**Hand-over note: visit to a builder of RF matching boxes**

The customer's boxes sit between a radio-frequency generator and a plasma chamber. The capacitor banks now in them run hot and drift. They want one fixed vacuum capacitor instead, 5,000 a year.

**Electrical**
- 1,000 pF within 10%. A variable capacitor beside it trims the rest.
- 4 kV peak in work, with the 2 MHz generator.
- 40 A rms with the 13.56 MHz generator.
- Acceptance test at 7 kV peak.
- Their house rule asks for 3 mm of outside insulator surface per kV of test voltage between the live ends.

**Fitting**
- The space is a cylinder 55 mm across and 60 mm long.
- 400 g at most, as the unit hangs from one screw while the box is shipped.
- One end screws to a fixed metal plate. The other takes a flexible strap with a lug 30 mm square, which must not overhang the end.
- Both ends take an M6 screw on the common axis. The screws reach 6 to 7 mm into the unit and are tightened to 3 Nm.
- Service staff mix up their screws. One that is too long must not let air in.

**Surroundings**
- Air in the box reaches 60 °C. There is no fan and no water, so heat has to leave through the two connections.
- The outside gets dusty and is wiped with alcohol. The rating must stay readable from the side.
- Ten years without service. Nobody will pump a unit again; a leaking one is thrown away.

**Money**
- They compare us with the bank they build now. We need a works cost of about 120 euros, tooling spread over three years.

**Design reasoning**

**What the two generators ask**

1. **Ratings.** I design for 8 kV test and 4.8 kV working, above the 7 and 4 kV asked. At 13.56 MHz, 1,000 pF is 11.7 ohms, so 40 A makes only 470 V rms. That generator sets the heat and the 2 MHz one the voltage. I allow 10 W of loss at 50 A, an estimate still to be tested.

2. **Gap of 0.35 mm.** 8 kV / 0.35 mm = 23 kV/mm. I want to stay below 30 on conditioned copper in vacuum, and 0.25 mm would give 32. A 0.5 mm gap needs 565 cm² of facing area. That takes about 53 by 60 mm, with about 45 g more in the end plates, 35 g in the electrodes and 20 g in the insulator. The unit would then pass 400 g.

**Packing 395 cm² into a small tube**

3. **Two interleaved spirals.** Flat plates at the 55 mm limit give about 14 cm² per gap, so some 29 plates with spacers. Concentric tubes at the limits still need eight tubes of eight diameters, each with its own tooling. Two spirals need one strip blank, coiled to opposite hands, and the cost aim settles it. Each strip is oxygen-free copper, 0.2 mm thick and 40 mm wide, with seven turns at a pitch of 1.1 mm from radius 10 to 17.7 mm. They overlap by 37.7 mm. Capacitance: 12 effective turns × 2π × 13.85 × 37.7 mm = 394 cm²; 0.008854 × 39,400 / 0.35 = 997 pF.

4. **Sloped strip ends.** At 8 kV the field pulls with ½ × 8.85e-12 × (22.9e6)² = 2.3 kPa. Most turns are pulled equally from both sides; the first and last half turns are not. A flat strip 40 mm high, fixed at its root, would bend by 2,300 × 0.04⁴ / (8 × 0.08) = 9 mm. Curvature stiffens the turns but is lost at a free end. So both ends slope down to 2 mm over half a turn.

**Holding 0.35 mm while the seals are molten**

5. **Vee grooves.** Each strip stands in a 60-degree spiral groove, 0.8 mm deep, in its end plate. The vee centres the edge and holds the filler.

6. **A ceramic pin on the axis.** Copper spigots in the insulator's bore would need that bore ground, and 40 × 710 × 11e-6 = 0.31 mm of cold play to avoid jamming at 730 °C. With that play at both ends, the spirals could be stacked 0.31 mm out of line, nearly the whole gap. A 3 mm socket outgrows an alumina pin by only 0.02 mm. The pin, 2.99 mm across, stands in two copper posts that leave 6 mm of it bare: 1.3 kV/mm at 8 kV.

7. **Index flats.** A flat on each end plate, 23.2 mm from the axis, lines up the spirals. The spirals are made of half circles centred 0.275 mm off the axis, so one degree of error shifts the gap by at most 0.275 × π / 180 = 0.005 mm.

**Soft copper against hard ceramic**

8. **Thin necks on an alumina tube.** From 630 °C down, copper 43.6 mm across shrinks about 43.6 × 610 × 10.5e-6 = 0.28 mm more than alumina. A neck wall of 0.8 mm yields; the 2.5 mm rim brazed on directly would load the ceramic about three times as hard. A foot widens the seal to 1.6 mm. The tube is 46 mm across, 40 mm in the bore and 27 mm long. The joints are plain butts, so only its ends need grinding.

**Closing without a pump tube**

9. **Sealing in the vacuum furnace.** Both end faces are contacts, so a pump tube would have to leave sideways, and each unit would be pumped and pinched off singly. Instead, the upper end is split into lid and collar. A crimped filler ring holds them 0.3 mm apart while the furnace pumps, then melts, and the lid sinks 0.2 mm. Three flats on the lid's spigot let the gas past.

**Screws that are too long**

10. **Blind steel inserts.** 3 Nm on M6 pulls with about 3 / (0.2 × 0.006) = 2,500 N. A thread in the copper would carry 2,500 / (π × 6 × 6 × 0.75) = 29 MPa in shear, and brazed copper yields at about 25 in tension, 14 in shear. So the M6 thread is in stainless steel, 8.5 mm deep, above 2.2 mm of steel at the core's edge. At least 1.5 mm of copper lies beyond.

**Making 5,000 a year**

- Base cap and lid: cold-formed blanks, turned on both sides, then grooved and reamed. Solid bar would need 40 cm³ for a 12 cm³ base cap.
- Collar: turned from tube, with neck and bore in one chucking.
- Insulator: pressed, fired, ground on the ends, glazed outside, ends metallised and nickel plated.
- Pin: extruded, fired and ground.
- Inserts: turned, tapped and nickel plated, so that filler wets them.
- Electrodes: parted from strip by one die, coiled and electropolished.
- Label: die-cut polyester film.
- Bought: silver-copper-palladium discs (melting at 850 to 900 °C), silver-copper wire (780 °C) and silver-copper-indium rings (630 to 705 °C). Each melts below the one before.

**Order of assembly**

1. Clean and outgas all pieces.
2. Braze the inserts into base cap and lid at 930 °C, contact faces up.
3. Wind each strip with its filler wire and a 0.9 mm spacer on an arbor, stand it in its groove and braze at 800 °C. Remove arbor and spacer.
4. Stack on the base cap: pin, filler ring, insulator, filler ring, collar, crimped ring.
5. Lower the lid unit onto the pin, with a bar across both index flats. Check for a short and measure the capacitance.
6. Pump, bake below 600 °C and seal at 730 °C.
7. Silver plate the outside metal, condition at high voltage, test and label.

**Check against the brief**

- Capacitance: met by calculation, 997 pF plus about 15 at the edges and 27 if the ends sit 0.08 mm off centre, against 1,100; each unit is measured. Warming by 100 K adds about 0.2%.
- 4 kV working and 7 kV test: to be tested. If the ends set 0.08 mm off centre, I estimate a least gap of 0.27 mm, or 26 kV/mm at 7 kV.
- 40 A in air at 60 °C, without fan or water: to be tested. Estimated loss is 10 × (40/50)² = 6.4 W, led out through the end faces. The customer has to say how hot plate and strap run.
- Outside surface: met, 27 mm against 21.
- Size: met, 47 mm across and 52 mm long, against 55 and 60.
- Mass: met, 345 g against 400.
- Shipping on one screw: not shown. Necks and spirals have to be worked out for the shocks, once the customer names them.
- Lug: met. Its corners reach 21.2 mm from the axis, and the flat face ends at 22.9 mm. The lug has to span the 13 mm opening round the insert, so the screw needs a stiff washer wider than that.
- M6, 6 to 7 mm: met. The insert may settle 0.3 mm below the face, which still leaves 5.3 mm of thread for the shortest screw.
- 3 Nm: not shown. The copper round the insert carries 2,500 / (π × 13 × 4.5) = 14 MPa in shear, about its yield. A thicker end plate has to be worked out.
- Overlong screw: met for the vacuum, as it jams in steel. It then fails to clamp, and forcing it distorts the soft copper. This stays open: would the customer take the right screws with each unit?
- Wiping and marking: glaze and film suit alcohol; legibility to be tested.
- Ten years sealed: to be tested. No joint can be repaired. The leak rate that 0.04 litres can bear comes first.
- 120 euros: not costed, to be done before release. One strip blank, batch sealing and an unground bore serve it.

Two more weak points stay open: a centring that rests on one slim pin, whose strength in stacking I must work out, and necks that cannot stand two rigid, misaligned mounts. The strap end must stay flexible, and the fitting instructions must say so.

design.py (build123d, millimetres) builds the pieces and their assembly, and ends with product, the parts list, where each made piece names the folder of its shop programs. Its other words: bodies: what moves as one, the first standing still; joins: how the copies of a body hold; order: each copy with the way it comes from, and how far; part_of: the larger machine; in_place: wound, tied or threaded where it sits; yearly: how many are made in a year; spec: the ratings, loads, sizes and flows of such a product; fills: oil, gas, sand, potting or vacuum in a vessel, not drawn.

FILE: design.py
"""Fixed vacuum capacitor, 1000 pF, 8 kV peak test, 4.8 kV peak working."""
from itertools import pairwise
from math import degrees, pi, radians, tan

from build123d import *


# Envelope
LENGTH = 52
RIM_D = 47
RIM_H = 7.5
EDGE_R = 0.6
NECK_D = 43.6
NECK_BORE = 42  # a soft wall of 0.8 takes up the copper's shrinkage against the ceramic
COVE_R = 1
FOOT_D = 45.2
FOOT_H = 0.2
FLOOR = 5.5  # thickness of both end plates
LID_H = 3.6
SEAM_CHAMFER = 0.1
SPIGOT_D = NECK_BORE - 0.15  # keeps the collar in line, with play so that the lid sinks freely
LEAD_IN = 0.3
VENTS = 3  # flats on the spigot, through which the furnace pumps the inside out
VENT_AT = 20
VENT_Z = LID_H + 0.1  # they stop short of the seal land
INDEX_AT = RIM_D / 2 - 0.3  # a flat at the back of base cap and lid: in line, they clock the spirals
CIRCLE_D = 35  # scribed round the contact face
CIRCLE_DEPTH = 0.2

# Insulator and its seals
CERAMIC_D = 46
CERAMIC_BORE = 40
CERAMIC_H = 27
CERAMIC_CHAMFER = 0.2
FOIL = 0.1
FOIL_D = CERAMIC_D - 2 * CERAMIC_CHAMFER
FOIL_BORE = NECK_BORE  # filler and metallising end under the neck, so no edge stands in the field
WAVE_H = 0.3  # the closing ring holds the vents open by its waves until it melts
WAVES = 90  # short enough not to creep flat under the lid during the bake
CERAMIC_Z = (LENGTH - CERAMIC_H) / 2
CAP_H = CERAMIC_Z - FOIL
COLLAR_Z = LID_H + FOIL

# Terminals: ISO metric M6 x 1, in blind inserts, so that a long screw jams in steel and not on the vacuum wall
THREAD_D = 6
THREAD_PITCH = 1
THREAD_DEPTH = 8.5  # a screw goes 6 to 7 in
CORE_D = THREAD_D - THREAD_PITCH
CORE_DEPTH = THREAD_DEPTH + 1.5 * THREAD_PITCH
DRILL_ANGLE = 140
DRILL_POINT = CORE_D / 2 / tan(radians(DRILL_ANGLE / 2))
COUNTERSINK_D = 6.8
SEAT_D = 10
SEAT_DEPTH = 12.5
MOAT_D = 12  # the groove round the insert keeps spare filler off the contact face
MOAT_DEPTH = 1
MOAT_CHAMFER = 0.5
INSERT_D = SEAT_D - 0.06  # capillary gap for the filler
INSERT_SUNK = 0.1  # the strap bears on the copper, not on the insert
DISC_D = SEAT_D - 0.1
DISC_H = 0.2  # filler under the insert, which settles as this rises round it
INSERT_Z = SEAT_DEPTH - DISC_H
INSERT_H = INSERT_Z - INSERT_SUNK
INSERT_CHAMFER = 0.2

# Centring: a ceramic pin stands in two posts, in the eye of the spirals, while the butt seals are molten
BOSS_D = 13  # the post also shuts the insert's seat off from the vacuum
BOSS_TOP = 23  # leaves 6 of bare pin between the posts, 1.3 kV/mm at the test voltage
BOSS_R = 2.5
SOCKET_D = 3  # reamed H7; so slim that it outgrows the pin by only 0.02 at brazing heat
SOCKET_DEPTH = 8.5
PILOT_D = SOCKET_D - 0.2
PILOT_DEPTH = SOCKET_DEPTH + 0.5
PIN_D = SOCKET_D - 0.01  # ground
PIN_H = 22.5  # 0.9 of end float, so that it never props the lid
PIN_Z = BOSS_TOP - SOCKET_DEPTH - LEAD_IN + (PIN_D - PILOT_D) / 2
PIN_FLAT_AT = 1.35  # a flat along the pin vents both sockets

# Electrodes: two spirals of strip, half a turn apart, each standing in a vee groove
STRIP = 0.2
STRIP_W = 40
HEEL = 2  # both ends slope down to this, as the field would pull a square corner across the gap
GAP = 0.35  # 23 kV/mm at the test voltage
TURNS = 7
SPIRAL_START = 10  # radius of the inner end
GUIDE_DEPTH = 0.8
VEE_ANGLE = 60  # the vee centres the strip and holds filler round its edge
ROOT_WIRE = 0.3  # filler, laid in the vee beside the strip
BASE_HAND, LID_HAND = 1, -1  # the lid is fitted upside down, so its groove and strip wind the other way
PITCH = 2 * (STRIP + GAP)
VEE_SLOPE = tan(radians(VEE_ANGLE / 2))
ROOT_Z = FLOOR - GUIDE_DEPTH + STRIP / 2 / VEE_SLOPE
WIRE_Z = ROOT_Z + ROOT_WIRE / 2 / tan(radians(VEE_ANGLE / 4))
OVERLAP = 2 * (ROOT_Z + STRIP_W) - LENGTH

# Label: clear adhesive film
LABEL_W = 35
LABEL_H = 21
LABEL_R = 1.5
FILM = 0.1

# Rating: each strip faces the other on both sides, but its two sloped half turns on one side, with half their area
FACING_AREA = (2 * TURNS - 2) * 2 * pi * (SPIRAL_START + TURNS * PITCH / 2) * OVERLAP
PICOFARADS = 0.008854 * FACING_AREA / GAP
assert 950 < PICOFARADS < 1050


def half_turns(offset=0):
    """The spiral as tangent half circles: where each leaves the x axis and where it meets it again."""
    return list(pairwise((-1) ** k * (SPIRAL_START + offset + k * PITCH / 2) for k in range(round(2 * TURNS) + 1)))


def spiral(turns, hand):
    """The line through those half turns: anticlockwise from the inner end if hand is 1, clockwise if -1."""
    with BuildLine() as path:
        for a, b in turns:
            ThreePointArc((a, 0), ((a + b) / 2, hand * (a - b) / 2), (b, 0))
    return path.wire()


def neck_section(start):
    """Half section of a rim, its thin neck and the flared foot that stands on the ceramic."""
    with BuildSketch() as section:
        Polygon((NECK_BORE / 2, start), (RIM_D / 2, start), (RIM_D / 2, RIM_H), (FOOT_D / 2, RIM_H),
                (FOOT_D / 2, CAP_H), (NECK_BORE / 2, CAP_H), align=None)
        with Locations((NECK_D / 2, RIM_H)):
            RectangleRounded(RIM_D, CAP_H - FOOT_H - RIM_H, COVE_R, align=Align.MIN, mode=Mode.SUBTRACT)
        fillet(section.vertices().group_by(Axis.X)[-1].sort_by(Axis.Y)[-1], EDGE_R)
    return section.sketch


def end_plate(blank, hand):
    """Gives an end its post, pin socket, blind insert seat, scribed circle, index flat and guide groove."""
    with BuildPart() as end:
        add(blank)
        fillet(end.edges().sort_by(Axis.Z)[0], EDGE_R)
        with BuildSketch(Plane.XY.offset(FLOOR)):
            Circle(BOSS_D / 2)
        extrude(amount=BOSS_TOP - FLOOR)
        fillet(end.edges(Select.LAST).sort_by(Axis.Z)[-1], BOSS_R)
        with Locations((0, 0, BOSS_TOP)):
            CounterSinkHole(SOCKET_D / 2, SOCKET_D / 2 + LEAD_IN, SOCKET_DEPTH, counter_sink_angle=VEE_ANGLE)
            Hole(PILOT_D / 2, PILOT_DEPTH)
        with Locations(-Plane.XY):
            CounterBoreHole(SEAT_D / 2, MOAT_D / 2, MOAT_DEPTH, SEAT_DEPTH)
        chamfer(end.edges().group_by(Axis.Z)[0].sort_by(SortBy.RADIUS)[0], MOAT_CHAMFER)
        with BuildSketch(Plane.XZ), Locations((CIRCLE_D / 2, 0)):
            Triangle(a=2 * CIRCLE_DEPTH * VEE_SLOPE, A=VEE_ANGLE, B=90 - VEE_ANGLE / 2, align=(Align.CENTER, Align.MIN))
        revolve(axis=Axis.Z, mode=Mode.SUBTRACT)
        split(bisect_by=Plane.XZ.offset(-INDEX_AT))
        with BuildSketch(Plane.XZ), Locations((SPIRAL_START, FLOOR)):
            Polygon((0, -GUIDE_DEPTH), (GUIDE_DEPTH * VEE_SLOPE, 0), (-GUIDE_DEPTH * VEE_SLOPE, 0), align=None)
        sweep(path=Pos(Z=FLOOR) * spiral(half_turns(), hand), mode=Mode.SUBTRACT)
        with Locations(*((x, 0, FLOOR - GUIDE_DEPTH / 2) for x in (SPIRAL_START, half_turns()[-1][1]))):
            Cone(0, GUIDE_DEPTH * VEE_SLOPE, GUIDE_DEPTH, mode=Mode.SUBTRACT)
    return end.part


def make_base_cap():
    # Its contact face repeats the lid's
    with BuildPart() as cap:
        with BuildSketch(Plane.XZ):
            Rectangle(NECK_BORE / 2, FLOOR, align=Align.MIN)
            add(neck_section(0))
        revolve(axis=Axis.Z)
    return end_plate(cap.part, BASE_HAND)


def make_lid():
    with BuildPart() as lid:
        with BuildSketch(Plane.XZ) as section:
            Rectangle(RIM_D / 2, LID_H, align=Align.MIN)
            Rectangle(SPIGOT_D / 2, FLOOR, align=Align.MIN)
            chamfer(section.vertices().group_by(Axis.X)[-1].sort_by(Axis.Y)[-1], SEAM_CHAMFER)
            chamfer(section.vertices().group_by(Axis.Y)[-1].sort_by(Axis.X)[-1], LEAD_IN)
        revolve(axis=Axis.Z)
        with BuildSketch(Plane.XY.offset(VENT_Z)), PolarLocations(VENT_AT, VENTS):
            Rectangle(RIM_D / 2, RIM_D / 2, align=(Align.MIN, Align.CENTER))
        extrude(amount=FLOOR, mode=Mode.SUBTRACT)
    return end_plate(lid.part, LID_HAND)


def make_collar():
    with BuildPart() as collar:
        with BuildSketch(Plane.XZ) as section:
            with Locations((0, -COLLAR_Z)):
                add(neck_section(COLLAR_Z))
            chamfer(section.vertices().group_by(Axis.Y)[0].sort_by(Axis.X)[-1], SEAM_CHAMFER)
            chamfer(section.vertices().group_by(Axis.Y)[0].sort_by(Axis.X)[0], LEAD_IN)
        revolve(axis=Axis.Z)
    return collar.part


def make_insulator(end_stock=0):
    with BuildPart() as insulator:
        with BuildSketch(Plane.XY.offset(-end_stock)):
            Circle(CERAMIC_D / 2)
            Circle(CERAMIC_BORE / 2, mode=Mode.SUBTRACT)
        extrude(amount=CERAMIC_H + 2 * end_stock)
        chamfer(insulator.edges().filter_by(GeomType.CIRCLE), CERAMIC_CHAMFER + end_stock)
    return insulator.part


def make_braze_ring():
    with BuildPart() as ring:
        with BuildSketch():
            Circle(FOIL_D / 2)
            Circle(FOIL_BORE / 2, mode=Mode.SUBTRACT)
        extrude(amount=FOIL)
    return ring.part


def make_closing_ring():
    return make_braze_ring()


def make_insert():
    with BuildPart() as insert:
        with BuildSketch():
            Circle(INSERT_D / 2)
        extrude(amount=INSERT_H)
        chamfer(insert.edges().filter_by(GeomType.CIRCLE), INSERT_CHAMFER)
        with Locations((0, 0, INSERT_H)):
            CounterSinkHole(THREAD_D / 2, COUNTERSINK_D / 2, THREAD_DEPTH, counter_sink_angle=90)
            Hole(CORE_D / 2, CORE_DEPTH)
        with Locations((0, 0, INSERT_H - CORE_DEPTH - DRILL_POINT / 2)):
            Cone(0, CORE_D / 2, DRILL_POINT, mode=Mode.SUBTRACT)
    return insert.part


def make_insert_filler():
    with BuildPart() as disc:
        with BuildSketch():
            Circle(DISC_D / 2)
        extrude(amount=DISC_H)
    return disc.part


def make_root_filler():
    turns = half_turns((STRIP + ROOT_WIRE) / 2)
    with BuildPart() as wire:
        with BuildSketch(Plane.XZ), Locations((turns[0][0], 0)):
            Circle(ROOT_WIRE / 2)
        sweep(path=spiral(turns, BASE_HAND))
    return wire.part


def make_centring_pin():
    with BuildPart() as pin:
        with BuildSketch():
            Circle(PIN_D / 2)
        extrude(amount=PIN_H)
        chamfer(pin.edges().filter_by(GeomType.CIRCLE), LEAD_IN)
        split(bisect_by=Plane.XZ.offset(-PIN_FLAT_AT))
    return pin.part


def make_electrode(hand=BASE_HAND):
    (first, *middle, last), rise = half_turns(), STRIP_W - HEEL
    with BuildPart() as electrode:
        with BuildSketch(Plane.XZ), Locations((middle[0][0], STRIP_W / 2)):
            Rectangle(STRIP, STRIP_W)
        sweep(path=spiral(middle, hand))
        for (tip, top), way in ((first, hand), (reversed(last), -hand)):
            slope = Edge.make_helix(2 * rise, rise, abs(tip - top) / 2, lefthand=way < 0)
            with BuildSketch(Plane.XZ), Locations((tip, HEEL - STRIP_W / 2)):
                Rectangle(STRIP, STRIP_W)
            sweep(path=Plane(((tip + top) / 2, 0, 0), x_dir=(tip, 0, 0)) * slope, is_frenet=True)
        split(bisect_by=Plane.XY)
    return electrode.part


def make_upper_electrode():
    return make_electrode(LID_HAND)


def make_label():
    wrap = degrees(LABEL_W / (CERAMIC_D / 2 + FILM / 2))
    with BuildPart() as label:
        with BuildSketch(Plane.XZ.rotated((0, 0, -90 - wrap / 2))), Locations((CERAMIC_D / 2 + FILM / 2, 0)):
            Rectangle(FILM, LABEL_H)
        revolve(axis=Axis.Z, revolution_arc=wrap)
        fillet(label.edges().group_by(SortBy.LENGTH)[0], LABEL_R)
    return label.part


if __name__ == "__main__":
    base_cap, lid, collar, insulator = make_base_cap(), make_lid(), make_collar(), make_insulator()
    braze_ring, insert, electrode, label = make_braze_ring(), make_insert(), make_electrode(), make_label()
    upper_electrode, centring_pin = make_upper_electrode(), make_centring_pin()
    insert_filler, root_filler, closing_ring = make_insert_filler(), make_root_filler(), make_closing_ring()
    upside_down, half_turn = (0, 180, 0), (0, 0, 180)
    assembly = Compound(children=[
        Location((0, 0, 0)) * base_cap,  # Base cap-1
        Location((0, 0, INSERT_Z), upside_down) * insert,  # Insert-1
        Location((0, 0, INSERT_Z)) * insert_filler,  # Insert filler-1
        Location((0, 0, ROOT_Z)) * electrode,  # Electrode-1
        Location((0, 0, WIRE_Z)) * root_filler,  # Root filler-1
        Location((0, 0, PIN_Z)) * centring_pin,  # Centring pin-1
        Location((0, 0, CAP_H)) * braze_ring,  # Braze ring-1
        Location((0, 0, CERAMIC_Z)) * insulator,  # Insulator-1
        Location((0, 0, CERAMIC_Z + CERAMIC_H)) * braze_ring,  # Braze ring-2
        Location((0, 0, LENGTH - COLLAR_Z), upside_down) * collar,  # Collar-1
        Location((0, 0, LENGTH - COLLAR_Z)) * closing_ring,  # Closing ring-1
        Location((0, 0, LENGTH - ROOT_Z), upside_down) * upper_electrode,  # Upper electrode-1
        Location((0, 0, LENGTH - WIRE_Z), half_turn) * root_filler,  # Root filler-2
        Location((0, 0, LENGTH), upside_down) * lid,  # Lid-1
        Location((0, 0, LENGTH - INSERT_Z)) * insert,  # Insert-2
        Location((0, 0, LENGTH - SEAT_DEPTH)) * insert_filler,  # Insert filler-2
        Location((0, 0, LENGTH / 2)) * label,  # Label-1
    ])

UP, DOWN = [0, 0, 1], [0, 0, -1]
SEAL_PREFORM = f"braze preform Ag61Cu24In15, melts 630-705 C, {FOIL_D:g} x {FOIL_BORE} x {FOIL}"
product = {
    "name": "Fixed vacuum capacitor, 1000 pF, 8/4.8 kV",
    "yearly": 5000,
    "part_of": "RF matching network",
    "pieces": {
        # The sealed unit is plated, so these three are silver outside and bare copper inside
        "Base cap": {"folder": "base_cap", "material": "copper OFHC", "finish": "silver"},
        "Lid": {"folder": "lid", "material": "copper OFHC", "finish": "silver"},
        "Collar": {"folder": "collar", "material": "copper OFHC", "finish": "silver"},
        # Glazed outside, bare in the bore, metallised and nickel plated on its two ends only
        "Insulator": {"folder": "insulator", "material": "ceramic Al2O3", "finish": "white ceramic"},
        "Insert": {"folder": "insert", "material": "stainless steel 304", "finish": "silver",
                   "threads": [{"male": False, "d": THREAD_D, "pitch": THREAD_PITCH,
                                "from": [0, 0, INSERT_H], "to": [0, 0, INSERT_H - THREAD_DEPTH]}]},
        "Electrode": {"folder": "electrode", "material": "copper OFHC", "finish": "copper"},
        "Upper electrode": {"folder": "upper_electrode", "material": "copper OFHC", "finish": "copper"},
        "Centring pin": {"folder": "centring_pin", "material": "ceramic Al2O3", "finish": "white ceramic"},
        "Label": {"folder": "label", "material": "polyester film", "finish": "clear"},
        # Vacuum-grade fillers are drawn as they are laid in, but the closing ring flat, as it melts down
        "Insert filler": {"bought": f"braze preform Ag65Cu20Pd15, melts 850-900 C, disc {DISC_D} x {DISC_H}",
                          "material": "silver-copper-palladium", "finish": "silver"},
        "Root filler": {"bought": f"braze wire Ag72Cu28, melts 780 C, diameter {ROOT_WIRE}",
                        "material": "silver-copper", "finish": "silver"},
        "Braze ring": {"bought": f"flat {SEAL_PREFORM}", "material": "silver-copper-indium", "finish": "silver"},
        "Closing ring": {"bought": f"{SEAL_PREFORM}, crimped in {WAVES} waves {WAVE_H} high",
                         "material": "silver-copper-indium", "finish": "silver"},
    },
    "bodies": {"capacitor": ["Base cap-1"]},
    "joins": [
        # First furnace run, 930 C, contact faces up: each insert stands on its filler disc
        ["Insert-1", "Base cap-1", "braze"], ["Insert filler-1", "Insert-1", "braze"],
        ["Insert-2", "Lid-1", "braze"], ["Insert filler-2", "Insert-2", "braze"],
        # Second run, 800 C, posts up: each spiral stands in its groove
        ["Electrode-1", "Base cap-1", "braze"], ["Root filler-1", "Base cap-1", "braze"],
        ["Upper electrode-1", "Lid-1", "braze"], ["Root filler-2", "Lid-1", "braze"],
        # Third run, 730 C: pumped out through the closing ring's waves, the envelope shuts as the lid sinks on the pin
        ["Braze ring-1", "Base cap-1", "braze"], ["Insulator-1", "Braze ring-1", "braze"],
        ["Braze ring-2", "Insulator-1", "braze"], ["Collar-1", "Braze ring-2", "braze"],
        ["Closing ring-1", "Collar-1", "braze"], ["Lid-1", "Closing ring-1", "braze"],
        ["Label-1", "Insulator-1", "glue"],
    ],
    "fills": [{"in": "Base cap-1", "of": "vacuum", "litres": 0.04}],
    "order": [
        # Each strip is wound tight with its filler and a 0.9 spacer of oxidised stainless steel on an arbor, centred by
        # the socket. Arbor and spacer hold it upright and at its pitch in the second run, and then come out
        {"group": "lower coil", "steps": [{"put": ["Electrode-1"]}, {"put": ["Root filler-1"], "in_place": "wound"}]},
        {"group": "upper coil", "steps": [{"put": ["Upper electrode-1"]}, {"put": ["Root filler-2"], "in_place": "wound"}]},
        {"group": "lower end", "steps": [
            {"put": ["Base cap-1"]},
            {"put": ["Insert filler-1"], "from": DOWN, "travel": 15},
            {"put": ["Insert-1"], "from": DOWN, "travel": 15},
            {"put": ["@lower coil"], "from": UP, "travel": 20}]},
        {"group": "upper end", "steps": [
            {"put": ["Lid-1"]},
            {"put": ["Insert filler-2"], "from": UP, "travel": 15},
            {"put": ["Insert-2"], "from": UP, "travel": 15},
            {"put": ["@upper coil"], "from": DOWN, "travel": 20}]},
        # Stacked in an upright vee that is stepped for rims, ceramic and rings; a slide lowers the lid by its thread
        # onto the pin. A bar, relieved over the collar, lies on both index flats, in the furnace too
        {"put": ["@lower end"]},
        {"put": ["Centring pin-1"], "from": UP, "travel": 30},
        {"put": ["Braze ring-1"], "from": UP, "travel": 40},
        {"put": ["Insulator-1"], "from": UP, "travel": 40},
        {"put": ["Braze ring-2"], "from": UP, "travel": 10},
        {"put": ["Collar-1"], "from": UP, "travel": 10},
        {"put": ["Closing ring-1"], "from": UP, "travel": 10},
        {"put": ["@upper end"], "from": UP, "travel": 45},
        {"put": ["Label-1"], "from": [0, -1, 0], "travel": 15},
    ],
    "spec": {
        "size": [RIM_D, RIM_D, LENGTH], "grams": 345,
        "mates": [["Insert-1", "M6", [0, 0, 0], DOWN], ["Insert-2", "M6", [0, 0, LENGTH], UP],
                  ["Base cap-1", "flat contact face", [0, 0, 0], DOWN],
                  ["Lid-1", "flat contact face", [0, 0, LENGTH], UP]],
        "vacuum": ["Base cap-1", "Braze ring-1", "Insulator-1", "Braze ring-2", "Collar-1", "Lid-1",
                   "Closing ring-1", "Electrode-1", "Upper electrode-1", "Root filler-1", "Root filler-2",
                   "Centring pin-1"],
        "picofarads": 1000, "volts": 4800, "test_volts": 8000,
        "amps": 50, "watts": 10,  # rms current at 13.56 MHz and the most heat that the end faces lead off
        "mbar": 1e-6, "range_c": [-40, 125],
    },
}
